**Robot arm on a stand, for training workshops and public laboratories**

**Who needs it**
- A public purchasing agency buys by tender for technical colleges and laboratories.
- Staff want one arm that works beside people and can be moved between rooms.
- Tools come from many suppliers, and colleges do their own repairs.

**Product**
- A six-axis collaborative robot arm on a movable pedestal
- 2,000 a year; a mid-priced product

**Performance**
- Payload 5 kg, tool included
- Reach 886.5 mm, from the shoulder axis to the crossing of the last two axes
- Each axis turns at least 150° both ways
- 150°/s at the first three axes, 180°/s at the wrist
- Repeatability ±0.1 mm

**Must fit**
- Tool face to ISO 9409-1-50-4-M6
- Tool plug: M8, eight pins, 24 V, 0.8 A
- Existing control cabinet: 48 V, at most 12.5 A, CAN bus, six-pin M23 plug; mean draw 200 W

**Size and mass**
- Arm at most 27 kg, whole product at most 85 kg
- Floor space at most 1.2 x 1.2 m; passes a 900 mm doorway
- Arm's mounting face 650 to 900 mm above the floor
- One person can move it; it stands without floor bolts, even with the loaded arm stretched out

**Safety and environment**
- The cabinet's stop cuts the 48 V. The loaded arm must then hold itself and sink by no more than 30 mm from rest.
- Staff can free a joint without power, using hand tools.
- ISO 10218-1 and ISO/TS 15066
- Indoor workshops with dust and splashes: IP54

**Service**
- A faulty joint can be exchanged on site with hand tools.

## Design

**1. What each axis must carry**

The worst static case is the level arm with its wrist angled for the longest lever. The load then hangs 784 + √(102.5² + 94²) = 923 mm from the shoulder axis and asks 5 × 9.81 × 0.923 = 45 N m. The links' estimated weight adds about 67 N m.

| Axis | Static need | Gear: without end / cycle mean / peak |
|---|---|---|
| Base | acceleration only | 87 / 140 / 217 N m |
| Shoulder | 112 N m | same |
| Elbow | about 46 N m | same |
| Wrist 1 | about 9 N m | 10 / 14 / 36 N m |
| Wrist 2 | about 5 N m | same |
| Wrist 3 | off-centre load only | same |

These figures put the load's centre at the tool face. At 100 mm ahead of it, wrist 1 needs about 12 N m.

**2. Two joint sizes, three of each**

One size throughout would simplify spares. But a large joint weighs about 3.4 kg more than a small one, and three of them at the wrist add 3.4 × 9.81 × (0.784 + 0.784 + 0.886) = 82 N m at the shoulder. The sum of 194 N m exceeds the gear's cycle mean. Six different sizes would split the tooling. Two sizes give 6,000 housings of each a year.

The elbow steps the forearm back by 121.5 mm, which leaves 41 mm between the two arm tubes when they lie side by side.

**3. Strain wave gears and a second encoder, for ±0.1 mm**

A planetary gear with 3 arc minutes of play would move the wrist centre by 0.8 mm at full reach. I choose strain wave gears of 121:1 and 101:1. The flexspline is fixed to the housing and the circular spline drives the output.

- Motors: 1.9 × 121 × 0.7 = 161 N m at a large joint and 0.42 × 101 × 0.7 = 30 N m at a small one. Drives are set to 118 and 14 N m lasting, 207 and 34 N m peak.
- Speed: 150°/s and 180°/s both need about 3,030 rpm at the motor.
- Output bearings: crossed rollers. A 207 N m tilt loads the large one with 2 × 207 / 0.088 = 4.7 kN, of 35.8 kN static.
- One encoder reads the motor and one the output, so the controller sees the gear's wind-up.

**4. Holding the arm when the 48 V goes**

In a plain friction brake the magnet must pull back the whole clamping force. Here a sprung pin rises between the teeth of a four-toothed star on the motor shaft, and a small solenoid only has to push the pin down. The star sits between two bronze washers and slips when a moving joint is stopped suddenly.

At a friction of 0.15 a large brake slips at 2 × 0.15 × 300 N × 0.0174 m × 121 = 189 N m. Oiled, at 0.10, it still gives 126 N m against the 112 needed. A small one gives 30 N m, or 20 oiled. At a friction of 0.25 the large one slips only at 316 N m and the small one at 50, which is over the gears' 217 and 36 for starts and stops; the maker must give both gears' limits for such rare blows before release, and the blows are to be tested.

The price is lost motion. A star turns up to 90° before it meets the pin, which is 0.74° at a large joint. With all joints adding up, the load sinks by about 21 mm before the pins catch. The washers then slip while they stop it. If 70% of the 112 N m reaches the shoulder's brake, it slips by 78 / (189 - 78) = 0.7 of that turn, and the other joints by less: about 10 mm more at the load.

**5. Wires through the joints**

Outside cables snag and need sealing at every joint. Slip rings add wear for endless turning that nobody asked for. The power pair and bus pair run through a hollow shaft, held by a rubber bush at each end, and twist between them. At ±175° that is 175 / 0.137 = 1,280° a metre in a large joint and 1,750° in a small one. The power wires should bear 1,645 and 2,990; this is to be tested. Power wires are 1.5 mm² as far as the first wrist driver, for the cabinet's 12.5 A. Beyond it they are AWG22 behind 5 A fuses.

**6. Couplings that open from outside**

Screws reached from inside would mean stripping a joint to remove its neighbour. Instead, ten hexagon screws pass keyholes in the output flange, a 10° twist seats them, and a spanner reaches them through a 5 mm gap. Ten M4 at about 5 kN each grip with 10 × 5,000 × 0.15 × 0.05 = 375 N m; ten M3 grip with 79 N m. A sliding ring and a rubber band close the gap. The upper arm's ends use cap screws under push-on collars.

**7. Links: tubes bonded to turned or cast ends**

A one-piece cast arm needs a long core and a large die for 2,000 a year. Drawn 6061 tube is straight and cheap to cut: 86 mm with a 5 mm wall at the ends for the upper arm, 75 mm with 3 mm for the forearm. Spigots are bonded in, and a pin in a keyway keeps the axes parallel. The highest bond stress is at the elbow: 207,000 / (π × 34.45² × 27) = 2.1 MPa at peak torque, about 0.4 MPa under the static load.

A dry brake's 316 N m brings it to 3.1 MPa, and I expect such a bond to bear only 2 to 5 MPa for good. So countersunk screws also go through each tube end into its spigot: eight M3 in the forearm and six M4 in the upper arm. There the spigots are 40 mm long, so that the screws stand just beyond the collars and go in with these in place. Should the elbow's bond let go, 316 N m loads an M3 with 2 × 316 / (8 × 0.0345) = 2.3 kN, of the 3.1 kN that shears it.

**8. A stand that rolls, then stands**

Three legs that still pass the 900 mm doorway put the feet at most (900 - 80) / 1.5 = 547 mm out. The stand would tip at 78 × 9.81 × 0.273 = 209 N m. Four feet at 475 mm give 78 × 9.81 × 0.336 = 257 N m, against about 114 N m from the stretched arm. Turned by 45°, the foot is 769 mm wide. It is cast iron, because weight low down helps here. Castors hang 2 mm clear of the floor until the levelling feet are screwed up.

The riser's lid carries the arm, so glue alone is not enough there, though 316 N m shears it by only about 0.9 MPa. Eight M5 screws through the tube hold the lid too. Without the glue each would take 2 × 316 / (8 × 0.076) = 1.0 kN, of about 9 kN.

**Making it**

- Joint housings: A380 die castings, with 1° draft and 0.6 mm stock on machined faces, powder coated.
- Caps, collars and sliding rings: injection moulded. Bushes, release plugs and bands: moulded NBR.
- Base and elbow: A356 gravity die castings; the elbow has a sand core.
- Flanges, plates, shafts and hubs: turned. Large output flanges and clamp rings are steel, small ones 7075.
- Brake stars and washers: stamped from hard strip.
- Star foot: sand-cast iron. Column: steel tube with welded ends. Riser: turned and milled aluminium.
- Bought: gears, bearings, frameless motors, solenoids, encoder rings, seals, connectors, feet and castors.

**Putting it together**

1. Bond the stators and rotors. Fit the rotor with its front plate, then the wave spring and rear plate.
2. Add flexspline, output bearing, clamp ring and circular spline. Press on the brake hub with the shaft's nose on an anvil, so that no force passes the balls.
3. Slide in the wave generator; add output flange and wire tube.
4. Build the brake and try its slip. Shim both encoder rings, with the encoder board between them, then fit the driver board and thread the wires.
5. Bond the two arm links and the riser's lid on the bench, and drive their tube screws while the glue is wet. Build the pedestal and bolt on the base.
6. Work outward joint by joint: feed wires, twist, tighten, fit locating screw, ring and band.
7. Connect and tie the wires, close the caps and calibrate.

For service, a cap comes off with three screws. The arm leaves its base at the first coupling, where two pairs of plugs part.

**Check against the brief**

- 2,000 a year: processes are chosen for it. Cost: not costed; whether it is mid-priced needs quotes for the bought units and castings.
- Payload 5 kg: met for moving cycles by the gears' mean ratings, with 116 of 140 N m at the shoulder and 12 of 14 at wrist 1 when the load's centre is 100 mm ahead of the tool face; how much acceleration that leaves has to be worked out. **Missed for endless running at full stretch:** 112 N m exceeds the shoulder gear's 87, and with the load's centre 100 mm ahead of the tool face wrist 1's 12 N m exceeds 10. The buyer must say before release whether this is needed; it takes larger, heavier gears.
- Reach: met, 408 + 376 + 102.5 = 886.5 mm.
- Travel: met. The joints turn ±175°, but beyond about 158° at the shoulder the elbow would meet the stand. Only software limits the travel, and it also keeps the wrist off the arm and stand.
- Speeds, repeatability and 200 W mean draw: to be tested.
- Tool face: met in size, with four M6 on a 50 mm circle, a 63 mm spigot, a 31.5 mm recess and a 6 mm dowel hole. The standard's fits for the last three aren't in the model yet and must be added.
- Tool plug, cabinet plug, 48 V and CAN: met. The cabinet limits the current to 12.5 A.
- Arm 24 kg and whole product 73 kg: met by estimate.
- Floor space 1,030 x 1,030 mm, doorway 769 mm, mounting face 776 mm: met.
- Moved by one person: to be tested.
- Standing free: met at rest, by a factor of about 2.2. A hard stop also pushes sideways at shoulder height and could tip the stand, so the controller must limit acceleration, to values that are to be tested. The brakes obey no such limit and can put up to 316 N m, and that push besides, on a stand that tips at 257; feet 560 mm out and ballast up to 85 kg, the most allowed, would raise that only to 90 × 9.81 × 0.396 = 350. So the controller must also limit speed by pose, low enough that a brake stop is over before the stand can fall; whether 150°/s is left at full stretch must be worked out from the arm's inertia before release, then tested.
- Holding without power: the arm holds itself with dry washers, 189 N m against 112 at the shoulder. Oiled, 126 N m is too close to the 116 needed with the load's centre 100 mm ahead, so weight and friction must be measured before release. The sinking is **missed in the worst case**, with about 31 mm by calculation where 30 are allowed, and over 40 mm with oiled washers; to be tested. Shoulder and elbow cause about 28 of the 31 mm; a second pin in each large joint, half a tooth pitch on, would halve that and leave 28 / 2 + 3 = 17 mm (about 24 oiled). Its place among the wires, its solenoid's socket on the driver board, a stronger 12 V supply and a fork that frees both pins at once have to be worked out. Wear of the washers lowers the shoulder's small margin when oiled, so the controller must try each brake at switch-on and refuse to run if it slips.
- Freeing a joint: met by layout, with the arm supported; the hand force that turns the gear backward is to be measured. Taking a cap off first would be slow if someone is trapped, so each cap has a 7 mm hole over its brake, shut by a rubber plug. With the plug out, a blunt 3.5 mm plastic rod, which comes with the arm, pushes the pin down through the driver board and holds it there.
- IP54: to be tested.
- ISO 10218-1 and ISO/TS 15066: not shown. The stop and the software's limits have to be worked out as safety functions, and contact forces measured, also between the arm tubes, where 41 mm can trap a hand.
- Joint exchange: hand tools suffice by layout; to be tried.

Other weak spots: the 207 N m peak takes 207 / (0.15 × 121 × 0.7) = 16.3 A for seconds, over the 11 A of driver and motor leads, which have to be worked out for it.

Neither this nor the second pins are in the model that follows; both must be drawn and tried before release. The tube screws and the caps' plugged holes are drawn; the release rod is not. All must be tried too.

design.py (build123d, millimetres) builds the pieces and their assembly, and ends with product, the parts list, where each made piece names the folder of its shop programs. Its other words: order: each copy with the way it comes from, and how far; show: about six seconds of the product at work; yearly: how many are made in a year; spec: the ratings, loads, sizes and flows of such a product; tools: tool points with their payload; harnesses: wires and cables with their ends, holds and runs, cut to length; tolerances: datums, sizes and fits that matter, by piece. Part 1 of 3:

FILE: design.py
"""Six-axis collaborative arm, 5 kg, 886.5 mm reach, on its pedestal.

A joint module is drawn round the crossing of its own axis (z, from output to cap) and its side branch (x).
Pieces that couple to an output flange are drawn in that flange's frame, with the locating screw toward +x.
"""
import math
from functools import cache

from build123d import *


# Axes
SHOULDER_HEIGHT = 122
UPPER_ARM = 408
FOREARM = 376
FOREARM_STEP = 121.5  # from the upper arm back toward the base axis
TOOL_FACE = -94
TRAVEL = 175  # each way; within it the controller keeps the wrist off the shoulder and the pedestal
POSE = (-37, -24, 112, -87, 68, 90)  # from the upright arm

# Common to all joints
FIT, LOOSE_FIT = 0.05, 0.1  # clearance of a pilot in a bored and in a milled seat, off the shaft's diameter
GEAR_FIT = 0.01  # of the pilots that centre the gear's three parts on each other
PRESS, BEARING_PRESS = 0.02, 0.01
BOND = 0.1  # glue gap on the diameter
STOCK = 0.6  # on the machined faces of die castings
BREAK, FINE_BREAK = 0.5, 0.3  # on cut edges that a hand meets
DRAFT = 1
LEAN = math.tan(math.radians(DRAFT))
SLANT = 14  # of the cap's rim
RECESS = 5.5  # a flange enters the next piece so far
LOCATING = 2.5  # locating screw behind the flange's face
TWIST = 10  # keyhole travel, degrees
COUPLING_ANGLES = [a for a in range(0, 360, 30) if a % 180]
RIB_ANGLES = (45, 135, 225, 315)
POST_ANGLES = (60, 180, 300)
TUBE_SCREW_ANGLES = (45, 135, 225, 315)
BRAKE_ANGLE = 25
LEAD_ANGLE = 310  # the motor leads pass the rear plate here
SIDE_RIB, SCREW_RIB = 1.8, 6.2
SPANNER_GAP = 5  # between a joint and the next piece
RING_WIDTH, RING_SLIT = 4.6, 1  # sliding ring and sealing band; the slit lets the ring off the screws
BAND_GRIP, BAND_LIP = 0.3, 0.5  # the band's bore is so much under its seat, a side, and its lip so much over the gap
GASKET, GASKET_GAP = 3, 2  # closed-cell foam
CAP_SKIRT, CAP_BEAD = 2, 4  # the cap's flared rim, below and above the housing's
CAP_FLARE, CAP_REBATE = 2.3, 0.9  # its outside and inside, over the barrel
CAP_BEVEL = 22  # of its crown, which stands off centre toward the branch
SEAL_WIDTH, INNER_SEAL_WIDTH = 7, 3  # round the motor shaft and inside it
PLATE, PLATE_BOSS, PLATE_THREAD = 6, 12, 7.5  # rear plate: its rim, its middle, its threads
PILOT = 2.5
WAVE = 1.5  # working height of the bearing's wave spring
TUBE_PLATE = 2.5
TUBE_STEP, TUBE_NUT_WALL = 0.5, 2.5  # the wire tube's shoulders, and the nut on its end
FACE_GROOVE = 0.4  # round the output flange's inner screws
BUSH_HEAD, BUSH_SHANK, GROMMET_SHANK, BUSH_FLARE = 1.5, 5.5, 3.5, 3  # the rubber bushes round the wires
BUSH_GRIP, BUSH_BARB = 0.25, 0.5  # over their holes, a side
CAM_HUB, SET_SCREW_ANGLES, SET_SCREW, SHAFT_FLAT = 6, (0, 90), 6, 0.3  # the hub behind the wave generator and its hold on the shaft
CAM_SCREW_ANGLES, CAM_SCREW = (45, 135, 225, 315), 12  # M2.5 of this length hold wave generator and circular spline from the front
GEAR_SINK_D, GEAR_SINK = 4.8, 3  # for their heads
BOARD = 1.6
ENCODER_BOARD = 2
NOTCH = 12  # wire way through rear plate and board

# Heights over the rear plate
STAR_Z, STAR, STAR_TEETH, WASHER = 3, 1.5, 4, 0.8  # the star, between two friction washers
STAR_FILLET = 2  # at the roots of its teeth, which strike the pin at speed
NUT_Z, NUT, NUT_PITCH = STAR_Z + STAR + WASHER + WAVE, 2.4, 0.5  # a ring nut sets the brake's spring; a second locks it and carries the motor's code disc
HUB_FLAT = 0.8  # two flats key the washers to the hub
SLIP_TURNS, SLIP_PRELOAD = 2, 0.2  # the nested wave spring is drawn so far into nut and washer
ENCODER_Z = 15
DISC, DISC_GAP = 1.5, 1.3  # a code disc faces each side of the encoder board, 0.4 off its sensor
MOTOR_DISC_Z, OUTPUT_DISC_Z = ENCODER_Z - DISC_GAP - DISC, ENCODER_Z + ENCODER_BOARD + DISC_GAP
SHIM = 0.6  # under each disc a pack of 0 to 1.2, chosen by measure in steps of 0.1, sets that gap within 0.1
DISC_SPIGOT, DISC_FIT = 2.5, 0.02  # a slip fit centres each disc
HUB_TOP, TUBE_TOP = MOTOR_DISC_Z - SHIM, OUTPUT_DISC_Z + DISC + NUT
DRIVER_Z = 25
POST = 35
HEAT_POST_AT, HEAT_POST_D, HEAT_POST_SEAT, HEAT_PAD = (-30, -24), 18, 6, 1  # under a large driver's transistors

# Pin brake, round the pin's axis and held open
PIN_HEAD_D, PIN_HEAD, PIN_STEM_D, PIN_STEM, PIN_TRAVEL = 7, 2.5, 5, 10, 2
PIN_UNDER, PIN_OVER = 0.3, 0.5  # room at both ends of the travel, so that the plunger seats
PIN_POCKET, PIN_HOLLOW_D, PIN_HOLLOW_TOP, PIN_PLAY = 11.5, 3.3, 0.5, 0.04
PIN_SPRING_D, PIN_SPRING_WIRE = 3, 0.3
BRACKET_WIDTH, BRACKET_HEIGHT, BRACKET_ROOF = 12, 7.5, PIN_HEAD + PIN_TRAVEL + PIN_OVER
BRACKET_NOSE, BRACKET_STEP, BRACKET_HEEL = -4.5, 4.5, 12.5
BRACKET_SCREWS = ((9, -3), (9, 3))
SOLENOID_D, SOLENOID_LENGTH, SOLENOID_PITCH, ROD_D = 13, 11, 0.5, 2
CORE_D, CORE_Z, CORE = 4.5, 10, 5
RELEASE_HOLE = 4.2  # in the driver board: a push on the plunger's tail frees the joint without power
PLUG_HOLE_D, PLUG_HEAD_D, PLUG_HEAD, PLUG_TAIL = 7, 10, 1, 1.2  # the cap's hole over it, for a rod, and the rubber plug that shuts it

# Encoder board, from the middle between its standoffs
ENCODER_HOLES = ((-7, 0), (7, 0))
ENCODER_SOCKET = (-14.5, -4.5, 180)
ENCODER_NETS = ("+5V", "GND", "SCK", "MISO", "MOSI", "CS_MOTOR", "CS_OUTPUT")
ENCODER_LEFT, ENCODER_RIGHT, ENCODER_HEEL = -20, 11, 4.5

PITCH = {2.5: 0.45, 3: 0.5, 4: 0.7, 5: 0.8, 6: 1, 8: 1.25, 10: 1.5, 16: 2}
CLEAR = {2.5: 2.9, 3: 3.4, 4: 4.5, 5: 5.5, 6: 6.6, 8: 9, 10: 11}
CAP_HEAD = {2.5: (4.5, 2), 3: (5.5, 2.5), 4: (7, 3), 8: (13, 6), 10: (16, 8)}  # head, key
HEX_HEAD = {3: (5.5, 2), 4: (7, 2.8)}  # across flats, height
SUNK_HEAD = {2.5: (5.6, 1.5), 3: (6.72, 2), 4: (8.96, 2.5), 5: (11.2, 3)}  # head, key


class Size:
    """Levels and radii that follow from a joint's own sizes."""

    def __init__(self):
        self.land = self.rim - RECESS  # the side face
        self.face = self.land - self.reach  # the output flange's face
        self.mouth = self.face + RECESS  # where the next piece's rim lies
        self.back = self.face + 7  # the coupling screws' heads bear here
        self.ring_face = self.mouth + SPANNER_GAP
        self.inner = self.spline + self.spline_width  # output bearing, inner ring
        self.roller_thread = 3 * self.screw + 1
        self.front = self.brim + self.brim_width  # front plate
        self.front_bearing = self.front + 1
        self.snap_z = self.front_bearing + self.bearing_width + 0.05
        self.cam_hub, self.set_screw_z = self.inner + CAM_HUB, self.inner + CAM_HUB / 2
        self.cam_hub_r = self.cam_screw_r + 3
        self.deck = self.top - PLATE  # the rear plate's seat
        self.rear_bearing = self.top - PILOT - WAVE - self.bearing_width
        self.tube_seat, self.disc_seat, self.tube_end = self.spline - 1.5, self.top + OUTPUT_DISC_Z - SHIM, self.top + TUBE_TOP  # the wire tube's shoulders and its end
        self.tube_neck_r = self.tube_d / 2 - TUBE_STEP
        self.tube_thread = self.tube_end - NUT - SHIM - 0.2
        self.nose = self.spline + INNER_SEAL_WIDTH + 0.2  # of the motor shaft
        self.board_top = self.top + DRIVER_Z + BOARD
        self.shaft_r = self.bearing_bore / 2
        self.end_r, self.journal_r = self.shaft_r - 0.5 + PRESS / 2, self.shaft_r + BEARING_PRESS / 2
        self.nose_r = self.shaft_r - 0.5 - GEAR_FIT / 2  # centres the wave generator
        self.tail = self.top + HUB_TOP - DISC_SPIGOT - 0.1
        self.hub_r = self.shaft_r + 2.5  # the brake star's seat and the nut's thread
        self.star_bore = 2 * self.hub_r + 0.2
        self.clutch_r = self.shaft_r + 7  # hub, washers and nut
        self.nut_flats, self.tube_nut_flats = self.bearing_bore + 11, self.tube_d + 2
        self.root_r, self.pin_r = self.shaft_r + 7.5, self.shaft_r + 14
        self.lead_r = (self.stator_r - self.stator_rim + self.gap_r + 1.3) / 2
        self.board_hole = self.tube_d + 3
        self.notch_x = self.sleeve_r
        self.gear_angles = [self.gear_start + 360 * k / self.gear_screws for k in range(self.gear_screws)]
        self.output_angles = [self.gear_start + 360 * k / self.output_screws for k in range(self.output_screws)]
        self.spline_angles = [self.gear_start + 180 / self.output_screws + a for a in (0, 180)]


class Large(Size):
    name = "Large"
    reach, rim, edge = 140.5, 68, -63.5  # axis to axis; the branch's rim; the barrel's output edge
    barrel_r, neck_r, wall_r, blend, arch = 59.5, 58, 56.3, 3, 28
    lip, cap_top, cap_wall, cap_edge = 47.5, 84, 2.5, 4.5
    crown_r, crown_x, step_r, step = 54.5, 2.4, 53, 6.5
    pilot_r, coupling_r, screw, coupling_length, keyhole = 55.5, 50, 4, 14, 8.5
    side_rings, ring_wall = (18.5, 43), 1.3
    # size 25 hat gear and its crossed roller bearing
    ratio, gear_r, gear_circle_r, gear_screws, gear_start, gear_length = 121, 55, 50, 12, 0, 40
    pitch_r, spline_r, output_r, output_screws, output_length = 31.75, 42.5, 38.5, 16, 25
    spline, spline_width, outer, brim, brim_width = -69, 10, -58, -38, 3
    cam_screw_r, cam_sink, relief = 17, GEAR_SINK, -70.5  # the wave generator's screws, and the room before them in the output flange
    roller_bore_r, roller_r, roller = 34, 44, 4
    web, web_wall = -30, 7
    # motor 85 x 18
    stator_r, stator_rim, gap_r, rotor_bore_r, stack, stack_length, winding = 42.5, 2.2, 31.5, 25.5, 1, 18, 5.5
    sleeve_r, rib_r, lead_way_r, lead_hole, lead_bore, lead_shank = 46, 51, 36, 10, 7.8, 9
    bearing_bore, bearing_d, bearing_width, bearing_ring, seal_d, plate_hub_r = 25, 37, 7, 28.8, 40, 23.5
    snap, snap_wall, snap_groove, spring_bore, spring_sheet, spring_force = 1.5, 2.3, 0.6, 30.6, 0.4, 60
    # At a friction of 0.15 the brake slips at 189 N m at the joint; oiled (0.10) at 126, over the loaded, level arm's 112; at 0.25 at 316, under the coupling's 375.
    slip_waves, slip_sheet, slip_force, slip_free = 4, 0.4, 300, 3
    disc_d, sensor_r, pole, sensor = 34.5, 13.48, 1.5, "iC-MU150"  # the sensor's maker gives these
    tube_d, tube_bore, tail_bush, tube_plate_r, tube_screw_r, bush_bore = 18, 15, 10, 19, 14.5, 4.1
    top, plate_r, post_r = 38, 54.5, 50
    star_r, encoder_y = 25, 27.5
    standoffs = ((-44, -14), (-12, -46), (48, -10))  # the wires are tied to the last
    # on the driver board, x, y and the way each faces: power at the side and at the centre, bus at the side and at the centre, motor, brake, encoders, programming
    sockets = dict(J1=(35, 0, 0), J2=(-25, 25, -45), J3=(39, 15, 0), J4=(17, 20, 0), J5=(-14, -27.5, 0), J6=(8, 42, 60), J7=(-38, 16, 180), J8=(0, 49.2, 90))


class Small(Size):
    name = "Small"
    reach, rim, edge = 102.5, 47.5, -45
    barrel_r, neck_r, wall_r, blend, arch = 38.6, 37.5, 36, 3, 18
    lip, cap_top, cap_wall, cap_edge = 31, 62, 2, 3
    crown_r, crown_x, step_r, step = 34.8, 1.8, 34, 4.5
    pilot_r, coupling_r, screw, coupling_length, keyhole = 36, 31.5, 3, 12, 6.6
    side_rings, ring_wall = (12, 26), 1
    # size 14 hat gear and its crossed roller bearing
    ratio, gear_r, gear_circle_r, gear_screws, gear_start, gear_length = 101, 35, 32, 8, 22.5, 30
    pitch_r, spline_r, output_r, output_screws, output_length = 17.8, 25, 22, 8, 20
    spline, spline_width, outer, brim, brim_width = -51, 6, -43.5, -29.5, 2.5
    cam_screw_r, cam_sink, relief = 10, 0, -54.5
    roller_bore_r, roller_r, roller = 19, 27, 3
    web, web_wall = -23, 6
    # motor 50 x 14
    stator_r, stator_rim, gap_r, rotor_bore_r, stack, stack_length, winding = 25, 1.6, 17.5, 13, -12.5, 14, 4
    sleeve_r, rib_r, lead_way_r, lead_hole, lead_bore, lead_shank = 27.5, 31, 22.3, 7, 4.8, 5.5
    bearing_bore, bearing_d, bearing_width, bearing_ring, seal_d, plate_hub_r = 15, 24, 5, 17.9, 26, 15.5
    snap, snap_wall, snap_groove, spring_bore, spring_sheet, spring_force = 1.2, 1.75, 0.4, 19.6, 0.3, 35
    slip_waves, slip_sheet, slip_force, slip_free = 3, 0.25, 80, 3.2  # it slips at 30 N m at the joint: 20 oiled, 50 at most
    disc_d, sensor_r, pole, sensor = 29, 11.24, 1.28, "iC-MU"
    tube_d, tube_bore, tail_bush, tube_plate_r, tube_screw_r, bush_bore = 10, 7, 6, 13.5, 9.5, 2.8
    top, plate_r, post_r = 19, 34.5, 30.5
    star_r, encoder_y = 19.4, 21.5
    standoffs = ((-25.5, -16.5), (28.5, -10))
    sockets = dict(J1=(19.5, 0, 0), J2=(-17.5, 17.5, -45), J3=(26, 12.5, 0), J4=(10, 14, 0), J5=(-3.5, -20.7, 0), J6=(-4, 29, 0), J7=(-18, 6.5, 160), J8=(0, 29, 90))


LARGE, SMALL = Large(), Small()
SIZES = [LARGE] * 3 + [SMALL] * 3

# Links
UPPER_TUBE_D, UPPER_TUBE_WALL = 86, 5
FOREARM_TUBE_D, FOREARM_TUBE_WALL = 75, 3
UPPER_BORE_R, FOREARM_THROAT_R = 30, 20
SPIGOT = 30  # bonded into a tube
LINK_SCREW_ANGLES = [22.5 + 45 * k for k in range(8)]  # countersunk screws through each tube end back up its bond
UPPER_SPIGOT, UPPER_SCREW, UPPER_SCREW_ANGLES = 40, 33.5, range(30, 360, 60)  # in the upper arm they stand beyond the collars and between the paths of their barbs
KEY_D, KEY_LENGTH, KEY_PROUD, KEYWAY = 3, 6, 1, 1.2  # a pin in each spigot and one keyway through the tube keep a link's axes parallel
TIE_MOUNT = (4, 6, 14)  # height, width, length
COLLAR_R, COLLAR_SKIRT, COLLAR_HEIGHT, COLLAR_WALL, COLLAR_GAP = 56.5, 15, 26, 2, 0.6
COLLAR_LIP, COLLAR_PLAY = 2.5, 0.5
BARB_Z, BARB, BARB_ARC, GROOVE, GROOVE_DEPTH = COLLAR_HEIGHT - COLLAR_LIP / 2, 0.35, 20, 1.5, 0.4  # three barbs snap into the tube's groove, and a firm push frees them
ELBOW_END, ELBOW_WALL, ELBOW_FLANGE = 76, 5, 13
SEAM, SEAM_CORD = 1.6, 2  # black ring between elbow and forearm tube, on the shoulder that the tube stops against
SEAM_R = FOREARM_TUBE_D / 2 - SEAM_CORD
UPPER_TUBE = UPPER_ARM - 2 * LARGE.rim
FOREARM_TUBE = FOREARM - ELBOW_END - SEAM - SMALL.reach - SMALL.edge
CAST_STOCK = 1.5  # on gravity castings

# Tool end; its face is ISO 9409-1-50-4-M6
TOOL_SEAM, TOOL_LEDGE, TOOL_FLOOR = -66, -79, -82
TOOL_BORE_R, TOOL_ROOM_R, TOOL_WELL_R = 23, 28, 20.5
ISO_SPIGOT_D, ISO_SPIGOT, ISO_RECESS_D, ISO_RECESS, ISO_CIRCLE_R = 63, 6.5, 31.5, 6, 25
ISO_ANGLES, ISO_THREAD, ISO_DOWEL_D, ISO_DOWEL_ANGLE, ISO_DOWEL = (45, 135, 225, 315), 9, 6, 180, 7
TOOL_SCREW_ANGLES = range(15, 360, 30)
TOOL_BOARD_HOLES = ((0, -23.5), (0, 23.5))
TOOL_BOARD_SOCKETS = dict(J1=(18.5, 0, 180), J2=(0, 17.5, 270), J3=(-6, 0, 180))
TOOL_LINES = (("GND", "white"), ("+24V", "brown"), ("IO1", "grey"), ("IO2", "blue"), ("IO3", "green"), ("IO4", "yellow"), ("AI1", "red"), ("AI2", "pink"))
TOOL_SOCKET_Z, TOOL_SOCKET_SEAT, TOOL_SOCKET_FACE_D = -72.5, 36.5, 11

# Base
BASE_R, BASE_RIM, BASE_BOLT_R, BASE_SEAT, BASE_THREAD = 86, 18, 70, 12, 20
BASE_HOLLOW_R, BASE_BORE_R, BASE_POCKET_D = 58, 44, 15
BOLT_ANGLES, DOWEL_ANGLES, DOWEL_D, DOWEL_DEPTH = (45, 135, 225, 315), (90, 270), 6, 8
BASE_SOCKET_Z, BASE_SOCKET_SEAT, BASE_LUG = 17, 84, 32
EARTH_R, EARTH_ANGLE, EARTH_Z, EARTH_SEAT_D, EARTH_THREAD, EARTH_LUG = 50, 315, 30, 11, 8, 0.8

# Pedestal
MOUNT = 776
LEG_TIP, LEG_ROOT, LEG_TIP_HALF, LEG_ROOT_HALF, LEG_WAIST = 515, 350, 43, 48, 130
LEG_BOTTOM, LEG_TOP, LEG_WALL = 55, 100, 12
FOOT_R, FOOT_HEIGHT, FOOT_STUD, KNOB_THREAD = 475, 39, 110, 28
CASTOR_R, CASTOR_SEAT, CASTOR_WHEEL_D, CASTOR_DROP, CASTOR_TRAIL = 315, 72, 50, 45, 20
LEG_ANGLES = (0, 90, 180, 270)
SAND_STOCK, FOOT_BOSS_R, BOLT_SEAT_R = 2, 15, 10
COLUMN_D, COLUMN_WALL, COLUMN_SEAT, COLUMN_TOP = 133, 5, 103, 512
COLUMN_PLUG, COLUMN_BOLT_R, COLUMN_BOLT_ANGLES = 20, 48, range(0, 360, 60)
WELD_BEVEL, COLUMN_LIFT = 6, 0.5  # the plug's seam lies in a groove and the tube ends short, so that the plug alone seats
COLUMN_FLANGE_R, COLUMN_FLANGE, COLUMN_BORE_R = 85, 12, 30
RISER_FOOT_R, RISER_FLANGE, RISER_NECK_R, RISER_BOTTOM = 90, 14, 60, 574
RISER_R, RISER_WALL, RISER_PLUG, RISER_LID, RISER_BORE_R = 85, 9, 20, 6, 50
RISER_BOLT_R, RISER_ACCESS = 72, 18
RISER_SCREW_ANGLES = [a + b for a in LEG_ANGLES for b in (-11, 11)]
WINDOW_ANGLE, WINDOW_Z, WINDOW_WIDTH, WINDOW_HEIGHT, WINDOW_CORNER, WINDOW_FLOOR, WINDOW_PANE = 45, 711, 52, 38, 4.5, 77.5, 2
WINDOW_FLAT = 50  # height of the flat round each window, flush with its pane


# ---------------------------------------------------------------- helpers

def polar(r, angle, z=0):
    return r * math.cos(math.radians(angle)), r * math.sin(math.radians(angle)), z


def circle_of(r, angles, z=0, down=False):
    """Places on a bolt circle, with z up or down."""
    return [Pos(*polar(r, a, z)) * Rot(180 * down, 0, 0) for a in angles]


def radial(r, angle, z):
    """A place on a round wall, with z pointing outward."""
    return Rot(0, 0, angle) * Pos(r, 0, z) * Rot(0, 90, 0)


def section(*corners):
    """Half section for a revolve: corners are (r, z), or (r, z, chamfer)."""
    points = []
    for k, corner in enumerate(corners):
        here = Vector(corner[0], 0, corner[1])
        if len(corner) == 2:
            points.append(here)
        else:
            for other in (corners[k - 1], corners[(k + 1) % len(corners)]):
                points.append(here + (Vector(other[0], 0, other[1]) - here).normalized() * corner[2])
    return Face(Wire.make_polygon(points))


def ring_section(r0, r1, z0, z1, broken=0):
    edge = (broken,) if broken else ()
    return section((r0, z0, *edge), (r1, z0, *edge), (r1, z1, *edge), (r0, z1, *edge))


def wavy_circle(r, z, rise=0, waves=2):
    points = [polar(r, a, z + rise * math.sin(math.radians(a * waves / 2)) ** 2) for a in range(180, 540, 10)]
    return Wire([Edge.make_spline(points, periodic=True, parameters=list(range(len(points) + 1)))])


def drilled_depth(size, depth):
    return depth + 2 * PITCH[size]


@cache
def tapped(size, depth):
    """A blind tapped hole below z = 0, with its drilled run-out and point."""
    core, end = (size - PITCH[size]) / 2, -drilled_depth(size, depth)
    with BuildPart() as hole:
        revolve(section((0, 0), (size / 2, 0), (size / 2, -depth), (core, -depth), (core, end), (0, end - core * math.tan(math.radians(20)))), Axis.Z)
    return hole.part


@cache
def countersink(d):
    """A 90 degree cone below z = 0, which breaks a hole's mouth."""
    with BuildPart() as cone:
        revolve(section((0, 0), (d / 2, 0), (0, -d / 2)), Axis.Z)
    return cone.part


def edge_break(r, z, size, facing):
    """Half section of what a chamfer takes off a round outside edge, whose flat face looks up (1) or down (-1)."""
    return section((r - 2 * size, z + facing * size), (r + size, z + facing * size), (r + size, z - 2 * facing * size))


def side(s):
    """The frame of the flange that couples to a housing's side face."""
    return Plane((s.reach, 0, 0), x_dir=(0, 0, 1), z_dir=(1, 0, 0)).location


def rim_plane(s, offset=0):
    return Plane(Pos(0, 0, s.lip) * Rot(0, -SLANT, 0)).offset(offset)


def coupling_thread(s):
    return s.coupling_length - (s.back - s.face) + 1.2


def locating_seat(s):
    return radial(s.neck_r - 0.2, 0, s.face + LOCATING)


@cache
def coupling_cuts(s, thread=None):
    """What is machined from a piece that takes an output flange: rim, recess, ten threads and the locating screw's hole."""
    with BuildPart() as cuts:
        revolve(section((0, s.face), (s.pilot_r, s.face), (s.pilot_r, s.mouth, 0.3), (s.neck_r + 2, s.mouth), (s.neck_r + 2, s.mouth + 3), (0, s.mouth + 3)), Axis.Z)
        with Locations(*circle_of(s.coupling_r, COUPLING_ANGLES, s.face)):
            add(tapped(s.screw, thread or coupling_thread(s)))
        with Locations(locating_seat(s)):
            Cylinder(1.6, 8)
            Cylinder(3, 3, align=(Align.CENTER, Align.CENTER, Align.MIN))
    return cuts.part


@cache
def keyholes(s):
    with BuildSketch(Plane.XY.offset(s.face)) as holes:
        for a in COUPLING_ANGLES:
            SlotArc(Edge.make_circle(s.coupling_r, start_angle=a, end_angle=a + TWIST), CLEAR[s.screw])
            with Locations(polar(s.coupling_r, a + TWIST)):
                Circle(s.keyhole / 2)
    return holes.sketch


LOCATING_THREAD = 5.5


def locating_thread(s):
    return radial(s.pilot_r, 0, s.face + LOCATING) * tapped(3, LOCATING_THREAD)


def counterbore(s):
    """Diameter and depth for the gear's cap screws."""
    return CAP_HEAD[s.screw][0] + 0.5, s.screw


# ---------------------------------------------------------------- joint: made pieces

@cache
def housing_skin(s):
    """Barrel and branch, with the arched step near the output and the bead under the cap."""
    step = s.edge + 0.4
    below_step = Solid.make_loft([wavy_circle(s.barrel_r + 0.2, s.edge - 6), wavy_circle(s.barrel_r + 0.2, step + 1.5, s.arch + 1.5),
                                  wavy_circle(s.neck_r - 0.2, step, s.arch), wavy_circle(s.neck_r - 6, s.edge - 4)], ruled=True)
    with BuildPart() as bead:
        Cylinder(s.barrel_r + 0.5, 4 * s.barrel_r, rotation=(0, 0, 180))
        split(bisect_by=rim_plane(s, 0.4 - CAP_SKIRT))
    with BuildPart() as skin:
        Cylinder(s.barrel_r, 4 * s.barrel_r, rotation=(0, 0, 180))
        with BuildSketch(Plane(side(s)).offset(-s.reach)):
            Circle(s.neck_r)
        extrude(amount=s.rim + STOCK)
        fillet(skin.edges().filter_by(GeomType.BSPLINE), s.blend)
        add(below_step, mode=Mode.SUBTRACT)
        revolve(ring_section(0, s.neck_r, s.edge - 6, step + s.arch + 3), Axis.Z)
        add(bead.part)
        split(bisect_by=Plane.XY.offset(s.edge - STOCK))
        split(bisect_by=rim_plane(s), keep=Keep.BOTTOM)
    return skin.part


@cache
def side_pockets(s):
    """Pockets between the ribs of the side face, down to the barrel's wall, and the wire window through that wall."""
    face = Plane(side(s)).offset(s.face + STOCK)
    hub, middle, outer = *s.side_rings, s.pilot_r - 1
    with BuildSketch(face) as inner_row:
        Circle(middle - SIDE_RIB / 2)
        Circle(hub + SIDE_RIB / 2, mode=Mode.SUBTRACT)
        with PolarLocations(middle, 10, 45, 300):
            Rectangle(2 * middle - hub, SIDE_RIB, mode=Mode.SUBTRACT)
        Circle(hub - SIDE_RIB / 2)
        with Locations((hub, 0)):
            Rectangle(hub, NOTCH)
        fillet(inner_row.vertices(), 0.7)
    with BuildSketch(face) as outer_row:
        Circle(outer)
        Circle(middle + SIDE_RIB / 2, mode=Mode.SUBTRACT)
        with PolarLocations(s.coupling_r, 12):
            Rectangle(outer / 2, SCREW_RIB, mode=Mode.SUBTRACT)
        fillet(outer_row.vertices(), 1.5)
    with BuildSketch(face) as window:
        Polygon((-6, -5), (hub + 3, -5), (middle - 3.5, -10), (middle - 3.5, 10), (hub + 3, 5), (-6, 5), align=None)
        fillet(window.vertices(), 2.5)
    with BuildPart() as pockets:
        extrude(inner_row.sketch, -0.5 * s.land, taper=DRAFT)
        extrude(outer_row.sketch, -0.55 * s.land, taper=DRAFT)
        Cylinder(s.barrel_r, 4 * s.barrel_r, rotation=(0, 0, 180), mode=Mode.SUBTRACT)
        extrude(window.sketch, s.wall_r - 4 - s.land, taper=3)
        with BuildSketch(face):
            Circle(s.pilot_r - STOCK)
        extrude(amount=RECESS + 1, taper=-3)
    return pockets.part


@cache
def housing_room(s):
    """Gear bore, stator sleeve, and the moat round the sleeve with its four ribs, as cast."""
    step_r, floor, deck = s.stator_r - s.stator_rim + 0.5, s.web + s.web_wall, s.deck + STOCK
    taper = lambda z0, z1: LEAN * (z1 - z0)
    with BuildPart() as room:
        revolve(section((0, s.edge - 1), (s.gear_r - 0.3, s.edge - 1), (s.gear_r - 0.3 - taper(s.edge, s.web), s.web - STOCK), (step_r + taper(s.web, s.stack), s.web - STOCK),
                        (step_r, s.stack + STOCK), (s.stator_r - 0.3 - taper(s.stack, deck), s.stack + STOCK), (s.stator_r - 0.3, deck), (s.sleeve_r, deck),
                        (s.sleeve_r + taper(floor, deck), floor, 1), (s.wall_r - taper(floor, deck), floor, 1), (s.wall_r + taper(deck, s.cap_top), s.cap_top), (0, s.cap_top)), Axis.Z)
        with BuildSketch(Plane.XY.offset(deck)):
            with PolarLocations(s.sleeve_r + 9, len(RIB_ANGLES), RIB_ANGLES[0]):
                Rectangle(20, 5.6)
        extrude(amount=floor - deck - 1, taper=-0.7, mode=Mode.SUBTRACT)
    return room.part


@cache
def housing_casting(s):
    with BuildPart() as casting:
        add(housing_skin(s))
        add(housing_room(s), mode=Mode.SUBTRACT)
        add(side_pockets(s), mode=Mode.SUBTRACT)
    return casting.part


RIB_THREAD = 7


@cache
def make_housing(s):
    with BuildPart() as housing:
        add(housing_casting(s))
        revolve(section((0, s.edge - 2), (s.barrel_r + 1, s.edge - 2), (s.barrel_r + 1, s.edge), (s.gear_r, s.edge, 0.5), (s.gear_r, s.web), (0, s.web)), Axis.Z, mode=Mode.SUBTRACT)
        revolve(section((0, s.stack), (s.stator_r, s.stack), (s.stator_r, s.deck, 0.5), (s.plate_r + 0.5, s.deck), (s.plate_r + 0.5, s.deck + 2), (0, s.deck + 2)), Axis.Z, mode=Mode.SUBTRACT)
        with Locations(*circle_of(s.gear_circle_r, s.gear_angles, s.web)):
            Hole(s.screw / 2, s.web_wall + 1)
        with Locations(*circle_of(s.rib_r, RIB_ANGLES, s.deck)):
            add(tapped(3, RIB_THREAD), mode=Mode.SUBTRACT)
        with Locations(side(s)):
            add(coupling_cuts(s), mode=Mode.SUBTRACT)
    return housing.part


@cache
def cap_dome(s, inset):
    """The cap's outside, or with an inset its inside: a bevelled crown, a step on the branch's side, and three notches for the screws."""
    r, top, low = s.wall_r + 0.3 + s.cap_wall - inset, s.cap_top - inset, s.lip - s.barrel_r / 2
    slope = math.tan(math.radians(CAP_BEVEL))
    crown, step_r, ledge = s.crown_r - inset * math.tan(math.radians(45 - CAP_BEVEL / 2)), s.step_r - inset, top - s.step
    wall = lambda z: r - 1.5 * LEAN * (z - s.lip)
    with BuildPart() as bevel:
        revolve(section((0, low - 1), (crown + slope * (top - low + 1), low - 1), (crown, top), (0, top)), Axis.Z)
        fillet(bevel.edges().sort_by(Axis.Z)[-1], s.cap_edge - inset)
    with BuildSketch(Plane.XZ.rotated((0, 0, POST_ANGLES[-1]))) as step:
        Polygon((step_r - 6, top + 0.5), (step_r, top - 0.4), (step_r + 0.3, ledge), (wall(ledge) - 0.4, ledge), (r + 0.4, ledge - 6), (r + 5, top + 2), align=None)
        fillet([step.vertices().sort_by_distance(corner)[0] for corner in ((step_r, top), (wall(ledge), ledge))], s.cap_wall + 0.5 - inset)
    with BuildPart() as dome:
        revolve(section((0, low), (wall(low), low), (wall(top + 0.3), top + 0.3), (0, top + 0.3)), Axis.Z)
        revolve(step.sketch, Axis.Z, 2 * POST_ANGLES[0], mode=Mode.SUBTRACT)
        with Locations((s.crown_x, 0)):
            add(bevel.part, mode=Mode.INTERSECT)
        with BuildSketch(Plane.XY.offset(s.top + POST + s.cap_wall - inset)):
            with PolarLocations(s.post_r + 10, len(POST_ANGLES), POST_ANGLES[0]):
                SlotCenterToCenter(20, 6.5 + 2 * inset)
        extrude(amount=15, taper=-2, mode=Mode.SUBTRACT)
    return dome.part


@cache
def cap_rim(s, over, height):
    """The bead round the cap's rim, or the rebate in it."""
    r, taper = s.barrel_r + over, 0.6 * LEAN * s.lip
    with BuildPart() as rim:
        revolve(section((0, 0), (r + taper, 0), (r - taper, 2 * s.lip), (0, 2 * s.lip)), Axis.Z)
        split(bisect_by=rim_plane(s, height), keep=Keep.BOTTOM)
    return rim.part


@cache
def make_cap(s):
    with BuildPart() as cap:
        add(cap_rim(s, CAP_FLARE, CAP_BEAD))
        fillet(cap.faces().sort_by(Axis.Z)[-1].edges(), 2)
        add(cap_dome(s, 0))
        split(bisect_by=rim_plane(s, -CAP_SKIRT))
        add(cap_dome(s, s.cap_wall), mode=Mode.SUBTRACT)
        add(cap_rim(s, CAP_REBATE, GASKET_GAP), mode=Mode.SUBTRACT)
        with Locations(*circle_of(s.post_r, POST_ANGLES, s.top + POST)):
            Hole(CLEAR[3] / 2, 4)
        with Locations(polar(s.pin_r, BRAKE_ANGLE, s.cap_top)):
            Hole(PLUG_HOLE_D / 2, 2 * s.cap_wall)
    return cap.part


@cache
def make_release_plug(s):
    hole, head, wall = PLUG_HOLE_D / 2, PLUG_HEAD_D / 2, s.cap_wall
    with BuildPart() as plug:
        revolve(section((0, PLUG_HEAD), (head, PLUG_HEAD, 0.3), (head, 0), (hole + BUSH_GRIP, 0), (hole + BUSH_GRIP, -wall), (hole + BUSH_BARB, -wall - 0.2),
                        (hole - 0.2, -wall - PLUG_TAIL), (0, -wall - PLUG_TAIL)), Axis.Z)
    return plug.part


@cache
def make_cap_gasket(s):
    outer, inner, stretch = s.barrel_r + 0.3, s.barrel_r - 2.8, 1 / math.cos(math.radians(SLANT))
    with BuildPart() as gasket:
        with BuildSketch():
            Ellipse(outer * stretch, outer)
            Ellipse(inner * stretch, inner, mode=Mode.SUBTRACT)
        extrude(amount=GASKET)
    return gasket.part


@cache
def make_output_flange(s):
    pilot, hub, bore, relief = s.pilot_r - LOOSE_FIT / 2, s.spline_r + 1.5, s.tube_d / 2 + 1.5, s.relief
    sink_d, sink = counterbore(s)
    with BuildPart() as flange:
        revolve(section((s.tube_plate_r + 0.25, s.face), (hub - FACE_GROOVE, s.face), (hub, s.face + FACE_GROOVE), (hub + FACE_GROOVE, s.face),
                        (pilot, s.face, 0.5), (pilot, s.back, 0.3), (hub, s.back), (hub, s.spline + 2), (s.spline_r, s.spline + 2, 0.4),
                        (s.spline_r, s.spline), (s.pitch_r + 1, s.spline), (s.pitch_r + 1, relief), (bore, relief), (bore, s.face + TUBE_PLATE, 0.4),
                        (s.tube_plate_r + 0.25, s.face + TUBE_PLATE)), Axis.Z)
        extrude(keyholes(s), s.back - s.face, mode=Mode.SUBTRACT)
        with Locations(*circle_of(s.output_r, s.output_angles, s.face, down=True)):
            CounterBoreHole(CLEAR[s.screw] / 2, sink_d / 2, sink + 0.5)
        with Locations(*circle_of(s.tube_screw_r, TUBE_SCREW_ANGLES, s.face)):
            Hole(2.5 / 2)
        add(locating_thread(s), mode=Mode.SUBTRACT)
    return flange.part


@cache
def make_clamp_ring(s):
    bore, spigot = s.spline_r + 2.5, s.gear_r - LOOSE_FIT / 2
    sink_d, sink = counterbore(s)
    with BuildPart() as ring:
        revolve(section((bore, s.ring_face, 0.3), (s.neck_r, s.ring_face, 0.3), (s.neck_r, s.edge - 0.2), (spigot, s.edge - 0.2), (spigot, s.outer, 0.3), (bore, s.outer)), Axis.Z)
        with Locations(*circle_of(s.gear_circle_r, s.gear_angles, s.ring_face, down=True)):
            CounterBoreHole(CLEAR[s.screw] / 2, sink_d / 2, sink)
    return ring.part


def snap_groove(s):
    """Radius and both flanks of the groove for the ring that holds the front bearing against the gear's thrust."""
    return s.bearing_d / 2 + s.snap_groove, s.snap_z, s.snap_z + s.snap + 0.1


@cache
def make_front_plate(s):
    seat, seal, rib, rim = (s.bearing_d - BEARING_PRESS) / 2, s.seal_d / 2, s.bearing_d / 2 - 1.5, s.gear_r - GEAR_FIT / 2
    nose, tail = s.front - SEAL_WIDTH - 1.5, s.front_bearing + s.bearing_width + 3.5
    with BuildPart() as plate:
        revolve(section((seal, nose, 0.5), (s.plate_hub_r, nose, 0.5), (s.plate_hub_r, s.front), (rim, s.front, 0.3), (rim, s.web, 0.5), (s.plate_hub_r, s.web), (s.plate_hub_r, tail, 0.5),
                        (seat, tail, 0.4), (seat, s.front_bearing), (rib, s.front_bearing), (rib, s.front - 1), (seal, s.front - 1)), Axis.Z)
        revolve(ring_section(0, *snap_groove(s)), Axis.Z, mode=Mode.SUBTRACT)
        with Locations(*circle_of(s.gear_circle_r, s.gear_angles, s.web)):
            Hole(CLEAR[s.screw] / 2)
    return plate.part


def brake_place(s):
    return Rot(0, 0, BRAKE_ANGLE) * Pos(s.pin_r, 0, s.top)


def encoder_standoffs(s):
    return [(x, s.encoder_y + y) for x, y in ENCODER_HOLES]


@cache
def wire_notch(s):
    with BuildSketch() as notch:
        with Locations((s.notch_x + 10, 0)):
            RectangleRounded(20, NOTCH, 3.5)
    return notch.sketch


def heat_post_places(s, z=0):
    return [Pos(*HEAT_POST_AT, s.top + z)] if s is LARGE else []


def plate_threads(s):
    """The rear plate's tapped holes, by size."""
    posts = circle_of(s.post_r, POST_ANGLES, s.top) + [Pos(x, y, s.top) for x, y in (*encoder_standoffs(s), *s.standoffs)]
    threads = {3: posts, 2.5: [brake_place(s) * Pos(x, y) for x, y in BRACKET_SCREWS], 4: heat_post_places(s)}
    return {size: places for size, places in threads.items() if places}


@cache
def make_rear_plate(s):
    seat, lip, pilot, boss = s.bearing_d / 2, s.bearing_d / 2 - 1.75, s.stator_r - FIT / 2, s.top - PLATE_BOSS
    with BuildPart() as plate:
        revolve(section((seat, boss, 0.4), (pilot, boss, 0.5), (pilot, s.deck), (s.plate_r, s.deck, 0.3), (s.plate_r, s.top, 0.5), (lip, s.top, 0.3), (lip, s.top - PILOT), (seat, s.top - PILOT)), Axis.Z)
        extrude(wire_notch(s), s.top, mode=Mode.SUBTRACT)
        with Locations(*circle_of(s.rib_r, RIB_ANGLES, s.top)):
            Hole(CLEAR[3] / 2)
        with Locations(polar(s.lead_way_r, LEAD_ANGLE, s.top)):
            Hole(s.lead_hole / 2)
        for size, places in plate_threads(s).items():
            with Locations(*places):
                add(tapped(size, PLATE_THREAD), mode=Mode.SUBTRACT)
        with Locations(brake_place(s)):
            Hole(PIN_STEM_D / 2, PIN_POCKET - 0.6)
            CounterBoreHole(1, PIN_STEM_D / 2 - 0.05, PIN_POCKET)
    return plate.part


def set_screw_places(s):
    return [radial(s.end_r - SHAFT_FLAT + SET_SCREW, a, s.set_screw_z) for a in SET_SCREW_ANGLES]


@cache
def make_motor_shaft(s):
    bore, end, journal, shoulder, seat = s.tube_d / 2 + 0.5, s.end_r, s.journal_r, s.shaft_r + 1.25, s.rotor_bore_r - BOND / 4
    rotor, tail, bearing = s.stack - 2, s.tail, s.front_bearing + s.bearing_width
    with BuildPart() as shaft:
        revolve(section((bore, s.nose), (s.nose_r, s.nose, 0.4), (s.nose_r, s.inner), (end, s.inner), (end, s.cam_hub), (journal, s.cam_hub), (journal, bearing), (shoulder, bearing), (shoulder, rotor - 2),
                        (s.rotor_bore_r + 1, rotor - 2, 0.3), (s.rotor_bore_r + 1, rotor), (seat, rotor), (seat, rotor + s.stack_length + 4, 0.5), (shoulder, rotor + s.stack_length + 4),
                        (shoulder, s.rear_bearing), (journal, s.rear_bearing), (journal, s.top - 2), (end, s.top - 2), (end, tail, 0.3),
                        (bore + 0.5, tail, 0.3), (bore + 0.5, tail - s.tail_bush), (bore, tail - s.tail_bush)), Axis.Z)
        with Locations(*set_screw_places(s)):
            Box(4, 2 * end, 2 * SET_SCREW, mode=Mode.SUBTRACT)
    return shaft.part


def cam_screw_places(s, z):
    return circle_of(s.cam_screw_r, CAM_SCREW_ANGLES, z, down=True)


@cache
def make_cam_hub(s):
    with BuildPart() as hub:  # it is round and passes through the flexspline, so that the oval wave generator can go in last
        revolve(ring_section(s.shaft_r - 0.5, s.cam_hub_r, s.inner, s.cam_hub, 0.3), Axis.Z)
        with Locations(*cam_screw_places(s, s.inner)):
            Hole(2.5 / 2)
        with Locations(*set_screw_places(s)):
            Hole(3 / 2, SET_SCREW + 1)
    return hub.part


@cache
def make_wire_tube(s):
    bore, r, neck = s.tube_bore / 2, s.tube_d / 2, s.tube_neck_r
    with BuildPart() as tube:  # ground, and hardened under the inner seal's lip
        revolve(section((bore, s.face, 0.15), (neck, s.face, 0.15), (neck, s.tube_seat), (r, s.tube_seat), (r, s.disc_seat, 0.1), (neck, s.disc_seat),
                        (neck, s.tube_end, 0.3), (bore, s.tube_end, 0.15)), Axis.Z)
    return tube.part


@cache
def make_tube_plate(s):
    bore, hub = (s.tube_d + BOND) / 2 - TUBE_STEP, s.tube_d / 2 + 1.5 - FIT / 2
    with BuildPart() as plate:
        revolve(section((bore, s.face), (s.tube_plate_r, s.face), (s.tube_plate_r, s.face + TUBE_PLATE, 0.4), (hub, s.face + TUBE_PLATE), (hub, s.tube_seat, 0.3), (bore, s.tube_seat, 0.2)), Axis.Z)
        with Locations(*circle_of(s.tube_screw_r, TUBE_SCREW_ANGLES, s.face, down=True)):
            CounterSinkHole(CLEAR[2.5] / 2, SUNK_HEAD[2.5][0] / 2, counter_sink_angle=90)
    return plate.part


@cache
def make_bush(bore, seat, length=BUSH_SHANK, barbed=False):
    r, shank, head = bore / 2, seat / 2 + BUSH_GRIP, seat / 2 + 0.8
    grip = ((shank, -BOARD), (seat / 2 + BUSH_BARB, -BOARD - 0.2)) if barbed else ((shank, -3),)
    with BuildPart() as bush:
        revolve(section((r, BUSH_HEAD - BUSH_FLARE), (head - 1.2, BUSH_HEAD), (head, BUSH_HEAD), (head, 0), (shank, 0), *grip, (seat / 2 - 0.2, -length), (r + 0.1, -length)), Axis.Z)
    return bush.part


def make_wire_bush(s):
    return make_bush(s.bush_bore, s.tube_bore)


def make_board_grommet(s):
    return make_bush(s.bush_bore, s.board_hole, GROMMET_SHANK, barbed=True)


def make_lead_grommet(s):
    return make_bush(s.lead_bore, s.lead_hole, s.lead_shank)


@cache
def make_brake_hub(s):
    bore, seat = s.shaft_r - 0.5, STAR_Z - WASHER
    with BuildPart() as hub:
        revolve(section((bore, -2, 0.2), (bore + 2, -2), (bore + 2, 0.5), (s.clutch_r, 0.5, 0.3), (s.clutch_r, seat), (s.hub_r, seat), (s.hub_r, HUB_TOP, 0.3), (bore, HUB_TOP, 0.2)), Axis.Z)
        with BuildSketch(Plane.XY.offset(seat)):
            with PolarLocations(s.hub_r, 2):
                Rectangle(2 * HUB_FLAT, 2 * s.hub_r)
        extrude(amount=HUB_TOP, mode=Mode.SUBTRACT)
    return hub.part


@cache
def make_friction_washer(s):
    with BuildSketch() as hole:
        Circle(s.star_bore / 2)
        Rectangle(2 * (s.hub_r - HUB_FLAT) + LOOSE_FIT, 2 * s.clutch_r, mode=Mode.INTERSECT)
    with BuildPart() as washer:
        with BuildSketch():
            Circle(s.clutch_r)
            add(hole.sketch, mode=Mode.SUBTRACT)
        extrude(amount=WASHER)
    return washer.part


@cache
def make_ring_nut(thread_r, r, flats):
    with BuildPart() as nut:  # a thin spanner reaches its flats from the side
        revolve(section((thread_r, 0), (r, 0), (r, NUT, 0.2), (thread_r, NUT)), Axis.Z)
        Box(flats, 3 * r, 3 * NUT, mode=Mode.INTERSECT)
    return nut.part


def brake_nut_sizes(s):
    return s.hub_r, s.clutch_r, s.nut_flats


def tube_nut_sizes(s):
    return s.tube_neck_r, s.tube_neck_r + TUBE_NUT_WALL, s.tube_nut_flats


def make_brake_nut(s):
    return make_ring_nut(*brake_nut_sizes(s))


def make_tube_nut(s):
    return make_ring_nut(*tube_nut_sizes(s))


@cache
def make_brake_star(s):
    with BuildPart() as star:  # at full speed a gap passes the pin in 3.4 ms or more; the pin is home in 3
        with BuildSketch() as outline:
            Circle(s.root_r)
            with PolarLocations(s.star_r - 4, STAR_TEETH, BRAKE_ANGLE + 180 / STAR_TEETH):
                RectangleRounded(8, 4, 0.8)
            fillet(outline.edges().filter_by(GeomType.LINE).vertices().sort_by_distance((0, 0))[:2 * STAR_TEETH], STAR_FILLET)
            Circle(s.star_bore / 2, mode=Mode.SUBTRACT)
        extrude(amount=STAR)
    return star.part


@cache
def make_brake_pin():
    stem = (PIN_STEM_D - PIN_PLAY) / 2
    with BuildPart() as pin:
        revolve(section((0, PIN_HOLLOW_TOP), (PIN_HOLLOW_D / 2, PIN_HOLLOW_TOP), (PIN_HOLLOW_D / 2, -PIN_STEM), (stem, -PIN_STEM, 0.3), (stem, PIN_UNDER), (PIN_HEAD_D / 2, PIN_UNDER),
                        (PIN_HEAD_D / 2, PIN_HEAD, 0.1), (0, PIN_HEAD)), Axis.Z)
    return pin.part


@cache
def make_brake_spring():
    with BuildPart() as spring:
        revolve(ring_section(PIN_SPRING_D / 2 - PIN_SPRING_WIRE, PIN_SPRING_D / 2, 0, PIN_POCKET + PIN_HOLLOW_TOP), Axis.Z)
    return spring.part


@cache
def make_brake_bracket():
    with BuildPart() as bracket:
        with BuildSketch(Plane.XZ):
            Polygon((BRACKET_STEP, 0), (BRACKET_HEEL, 0), (BRACKET_HEEL, BRACKET_HEIGHT), (BRACKET_NOSE, BRACKET_HEIGHT),
                    (BRACKET_NOSE, BRACKET_ROOF), (BRACKET_STEP, BRACKET_ROOF), align=None)
        extrude(amount=BRACKET_WIDTH / 2, both=True)
        Hole(5 / 2)
        with Locations(*BRACKET_SCREWS):
            Hole(CLEAR[2.5] / 2)
    return bracket.part


@cache
def make_heat_post():
    r, top, bore, sink = HEAT_POST_D / 2, DRIVER_Z - HEAT_PAD, CLEAR[4] / 2, counterbore(LARGE)[0] / 2
    with BuildPart() as post:
        revolve(section((bore, 0), (r, 0), (r, top, 0.3), (sink, top), (sink, HEAT_POST_SEAT), (bore, HEAT_POST_SEAT)), Axis.Z)
    return post.part


@cache
def make_sliding_ring(s):
    with BuildPart() as ring:
        revolve(ring_section(s.pilot_r, s.pilot_r + s.ring_wall, 0, RING_WIDTH), Axis.Z)
        with Locations((0, -s.pilot_r)):
            Box(RING_SLIT, 4 * s.ring_wall, 3 * RING_WIDTH, mode=Mode.SUBTRACT)
    return ring.part


@cache
def make_sealing_band(s):
    bore, outside, tip = s.pilot_r + s.ring_wall - BAND_GRIP, s.pilot_r + 2 * s.ring_wall, SPANNER_GAP + BAND_LIP
    with BuildPart() as band:  # 45 Shore A; its greased lip wipes the clamp ring
        revolve(section((bore, 0), (outside, 0), (outside, RING_WIDTH), (bore + 0.9, RING_WIDTH), (bore + 0.8, tip), (bore, tip)), Axis.Z)
    return band.part


@cache
def make_driver_board(s):
    with BuildPart() as board:
        with BuildSketch():
            Circle(s.plate_r)
            Circle(s.board_hole / 2, mode=Mode.SUBTRACT)
            add(wire_notch(s), mode=Mode.SUBTRACT)
            with PolarLocations(s.post_r + 5, len(POST_ANGLES), POST_ANGLES[0]):
                SlotCenterToCenter(10, 7.5, mode=Mode.SUBTRACT)
        extrude(amount=BOARD)
        with Locations(*encoder_standoffs(s), *s.standoffs):
            Hole(3.2 / 2)
        with Locations(polar(s.pin_r, BRAKE_ANGLE)):
            Hole(RELEASE_HOLE / 2)
    return board.part


@cache
def make_encoder_board(s):
    nose = s.tube_d / 2 + 1
    with BuildPart() as board:
        with BuildSketch():
            with Locations((ENCODER_LEFT, nose)):
                RectangleRounded(ENCODER_RIGHT - ENCODER_LEFT, s.encoder_y + ENCODER_HEEL - nose, 2, align=Align.MIN)
        extrude(amount=ENCODER_BOARD)
        with Locations(*encoder_standoffs(s)):
            Hole(3.2 / 2)
    return board.part


# ---------------------------------------------------------------- joint: bought units

def spline_screw_places(s, z):
    return circle_of(s.output_r - 0.5, s.spline_angles, z, down=True)


@cache
def make_circular_spline(s):
    with BuildPart() as spline:
        revolve(ring_section(s.pitch_r + 0.05, s.spline_r, s.spline, s.inner, 0.5), Axis.Z)
        with Locations(*circle_of(s.output_r, s.output_angles, s.spline)):
            Hole(CLEAR[s.screw] / 2)
        with Locations(*spline_screw_places(s, s.spline)):
            CounterBoreHole(CLEAR[2.5] / 2, GEAR_SINK_D / 2, GEAR_SINK)
    return spline.part


@cache
def make_flexspline(s):
    outside, inside = s.pitch_r - 0.1, s.pitch_r - 0.8
    with BuildPart() as hat:
        revolve(section((inside, s.spline), (outside, s.spline), (outside, s.brim + 0.9, 1), (s.roller_r + 1, s.brim + 0.9), (s.roller_r + 1, s.brim), (s.gear_r, s.brim, 0.3),
                        (s.gear_r, s.front, 0.3), (s.roller_r + 1, s.front), (s.roller_r + 1, s.brim + 1.5), (inside, s.brim + 1.5, 1.3)), Axis.Z)
        with Locations(*circle_of(s.gear_circle_r, s.gear_angles, s.brim)):
            Hole(CLEAR[s.screw] / 2)
    return hat.part

@cache
def make_wave_generator(s):
    bore, race, ball = s.shaft_r - 0.5, s.pitch_r - 0.9, s.pitch_r / 7
    with BuildPart() as cam:  # oval by a few tenths and drawn round
        revolve(ring_section(bore, race, s.spline, s.inner, 0.3), Axis.Z)
        revolve(ring_section(race - 1 - 0.9 * ball, race - 1 - 0.1 * ball, s.spline, s.spline + s.spline_width / 2), Axis.Z, mode=Mode.SUBTRACT)
        with Locations(*cam_screw_places(s, s.spline + s.cam_sink)):
            Hole(CLEAR[2.5] / 2)
            Cylinder(GEAR_SINK_D / 2, GEAR_SINK, align=(Align.CENTER, Align.CENTER, Align.MIN), mode=Mode.SUBTRACT)
    return cam.part


@cache
def make_output_bearing_outer(s):
    track, half, middle = s.roller_r + 0.25, s.roller * 0.7, (s.outer + s.brim) / 2
    with BuildPart() as ring:
        revolve(section((track, s.outer), (s.gear_r, s.outer, 0.5), (s.gear_r, s.brim, 0.5), (track, s.brim), (track, middle + half), (track + half, middle), (track, middle - half)), Axis.Z)
        with Locations(*circle_of(s.gear_circle_r, s.gear_angles, s.brim)):
            Hole(CLEAR[s.screw] / 2)
    return ring.part


@cache
def make_output_bearing_inner(s):
    track, half, middle = s.roller_r + 0.2, s.roller * 0.7, (s.outer + s.brim) / 2
    recess, lip = s.spline_r + GEAR_FIT / 2, s.inner - PILOT  # ground with the track; it centres the circular spline
    with BuildPart() as ring:  # the crossed rollers are one ridge on this ring
        revolve(section((s.roller_bore_r, s.inner), (recess, s.inner), (recess, lip, 0.3), (track, lip), (track, middle - half), (track + half, middle), (track, middle + half),
                        (track, s.brim - 1), (s.roller_bore_r, s.brim - 1)), Axis.Z)
        with Locations(*circle_of(s.output_r, s.output_angles, s.inner)):
            Hole(s.screw / 2, s.roller_thread)
        with Locations(*spline_screw_places(s, s.inner)):
            Hole(2.5 / 2, s.roller_thread)
    return ring.part


@cache
def make_stator(s):
    with BuildPart() as stack:
        with BuildSketch(Plane.XY.offset(s.stack)):
            Circle(s.stator_r - BOND / 4)
            Circle(s.gap_r, mode=Mode.SUBTRACT)
            with PolarLocations(s.gap_r, 18):
                Rectangle(2.4, 1.2, mode=Mode.SUBTRACT)
        extrude(amount=s.stack_length)
    return stack.part


@cache
def make_windings(s):
    inner, outer, top = s.gap_r + 1.3, s.stator_r - s.stator_rim, s.stack + s.stack_length
    with BuildPart() as windings:
        revolve(ring_section(inner, outer, s.stack - s.winding, s.stack, 0.8), Axis.Z)
        revolve(ring_section(inner, outer, top, top + s.winding, 0.8), Axis.Z)
        with Locations((0, 0, s.stack - s.winding), (0, 0, top + s.winding)):
            with PolarLocations(s.lead_r, 18, 10):
                Box(outer - inner + 2, 0.8, 1.2 * s.winding, mode=Mode.SUBTRACT)
    return windings.part


@cache
def make_rotor(s):
    with BuildPart() as rotor:
        with BuildSketch(Plane.XY.offset(s.stack - 2)):
            Circle(s.gap_r - 0.6)
            Circle(s.rotor_bore_r, mode=Mode.SUBTRACT)
            with PolarLocations(s.gap_r - 0.6, 16):
                Rectangle(4, 0.5, mode=Mode.SUBTRACT)
        extrude(amount=s.stack_length + 4)
    return rotor.part


@cache
def make_ring(bore, outside, width, broken=0):
    """Bearing rings, plain bushes and pads."""
    with BuildPart() as ring:
        revolve(ring_section(bore / 2, outside / 2, 0, width, broken), Axis.Z)
    return ring.part


@cache
def make_rotor_bearing_inner(s):
    with BuildPart() as ring:  # the row of balls is one bead on this ring
        add(make_ring(s.bearing_bore, s.bearing_ring, s.bearing_width, 0.3))
        with Locations((0, 0, s.bearing_width / 2)):
            Torus(s.bearing_ring / 2, s.bearing_width / 5)
    return ring.part


@cache
def make_rotor_bearing_outer(s):
    with BuildPart() as ring:
        add(make_ring(s.bearing_ring + 0.06, s.bearing_d, s.bearing_width, 0.3))
        with Locations((0, 0, s.bearing_width / 2)):
            Torus(s.bearing_ring / 2, s.bearing_width / 5 + 0.03, mode=Mode.SUBTRACT)
    return ring.part


def make_tail_bush(s):
    return make_ring(s.tube_d + 0.1, s.tube_d + 2 + PRESS, s.tail_bush, 0.3)


def make_heat_pad():
    return make_ring(counterbore(LARGE)[0], HEAT_POST_D, HEAT_PAD)


@cache
def make_motor_code_disc(s):
    bore, spigot, r = s.tube_d / 2 + 1, s.shaft_r - 0.5 - DISC_FIT / 2, s.disc_d / 2
    with BuildPart() as disc:  # its spigot centres it in the brake hub
        revolve(section((bore, -DISC_SPIGOT), (spigot, -DISC_SPIGOT, 0.3), (spigot, 0), (r, 0), (r, DISC), (bore, DISC)), Axis.Z)
    return disc.part


def make_output_code_disc(s):
    return make_ring(2 * s.tube_neck_r + DISC_FIT, s.disc_d, DISC)


def motor_shim_sizes(s):
    return 2 * s.hub_r + FIT, s.nut_flats, SHIM


def output_shim_sizes(s):
    return 2 * s.tube_neck_r + FIT, s.tube_nut_flats, SHIM


def make_motor_shim(s):
    return make_ring(*motor_shim_sizes(s))


def make_output_shim(s):
    return make_ring(*output_shim_sizes(s))


@cache
def make_inner_seal(s):
    tube, case, width = s.tube_d / 2, s.shaft_r - 0.5 + 0.05, INNER_SEAL_WIDTH  # sold oversize
    with BuildPart() as seal:
        revolve(section((tube, 0.4), (tube + 0.4, 0.2), (tube + 1.1, width - 0.9), (case - 0.7, width - 0.9), (case - 0.7, 0), (case, 0), (case, width, 0.3), (tube + 0.7, width), (tube, 0.8)), Axis.Z)
    return seal.part


@cache
def make_shaft_seal(s):
    shaft, case = s.shaft_r, s.seal_d / 2 + 0.1  # its rubber case is sold oversize
    with BuildPart() as seal:
        revolve(section((shaft + 1, 0), (case, 0, 0.5), (case, SEAL_WIDTH), (case - 1.2, SEAL_WIDTH), (case - 1.2, 1.5), (shaft + 2, 1.5), (shaft + 1.8, SEAL_WIDTH - 1),
                        (shaft + 0.6, SEAL_WIDTH - 1), (shaft, SEAL_WIDTH - 1.8), (shaft, SEAL_WIDTH - 2.2), (shaft + 1, 2.5)), Axis.Z)
    return seal.part


@cache
def make_snap_ring(s):
    r = snap_groove(s)[0]
    with BuildPart() as ring:
        revolve(ring_section(r - s.snap_wall, r, 0, s.snap), Axis.Z, 335)
    return ring.part


@cache
def make_wave_spring(bore, outside, sheet, height, waves=3):
    strip = Face.make_surface_from_curves(*[wavy_circle(d / 2, 0, height - sheet, waves).edge() for d in (bore, outside)])
    with BuildPart() as spring:
        add(Solid.extrude(strip, (0, 0, sheet)))
    return spring.part


def bearing_spring_sizes(s):
    return s.spring_bore, s.bearing_d - 0.4, s.spring_sheet


def slip_spring_sizes(s):
    return 2 * s.hub_r + 0.4, 2 * s.hub_r + 8, SLIP_TURNS * s.slip_sheet  # its turns lie in each other and are drawn as one


def make_bearing_spring(s):
    return make_wave_spring(*bearing_spring_sizes(s), WAVE)


def make_slip_spring(s):
    return make_wave_spring(*slip_spring_sizes(s), WAVE + SLIP_PRELOAD, s.slip_waves)


@cache
def make_solenoid():
    nose, top, r, guide, chamber = BRACKET_ROOF + 0.2, BRACKET_HEIGHT + SOLENOID_LENGTH, SOLENOID_D / 2, (ROD_D + LOOSE_FIT) / 2, (CORE_D + LOOSE_FIT) / 2
    with BuildPart() as solenoid:
        revolve(section((guide, nose), (2.5, nose), (2.5, BRACKET_HEIGHT), (r, BRACKET_HEIGHT), (r, top, 0.5), (guide, top)), Axis.Z)
        revolve(ring_section(0, chamber, CORE_Z, CORE_Z + CORE + PIN_TRAVEL), Axis.Z, mode=Mode.SUBTRACT)
    return solenoid.part
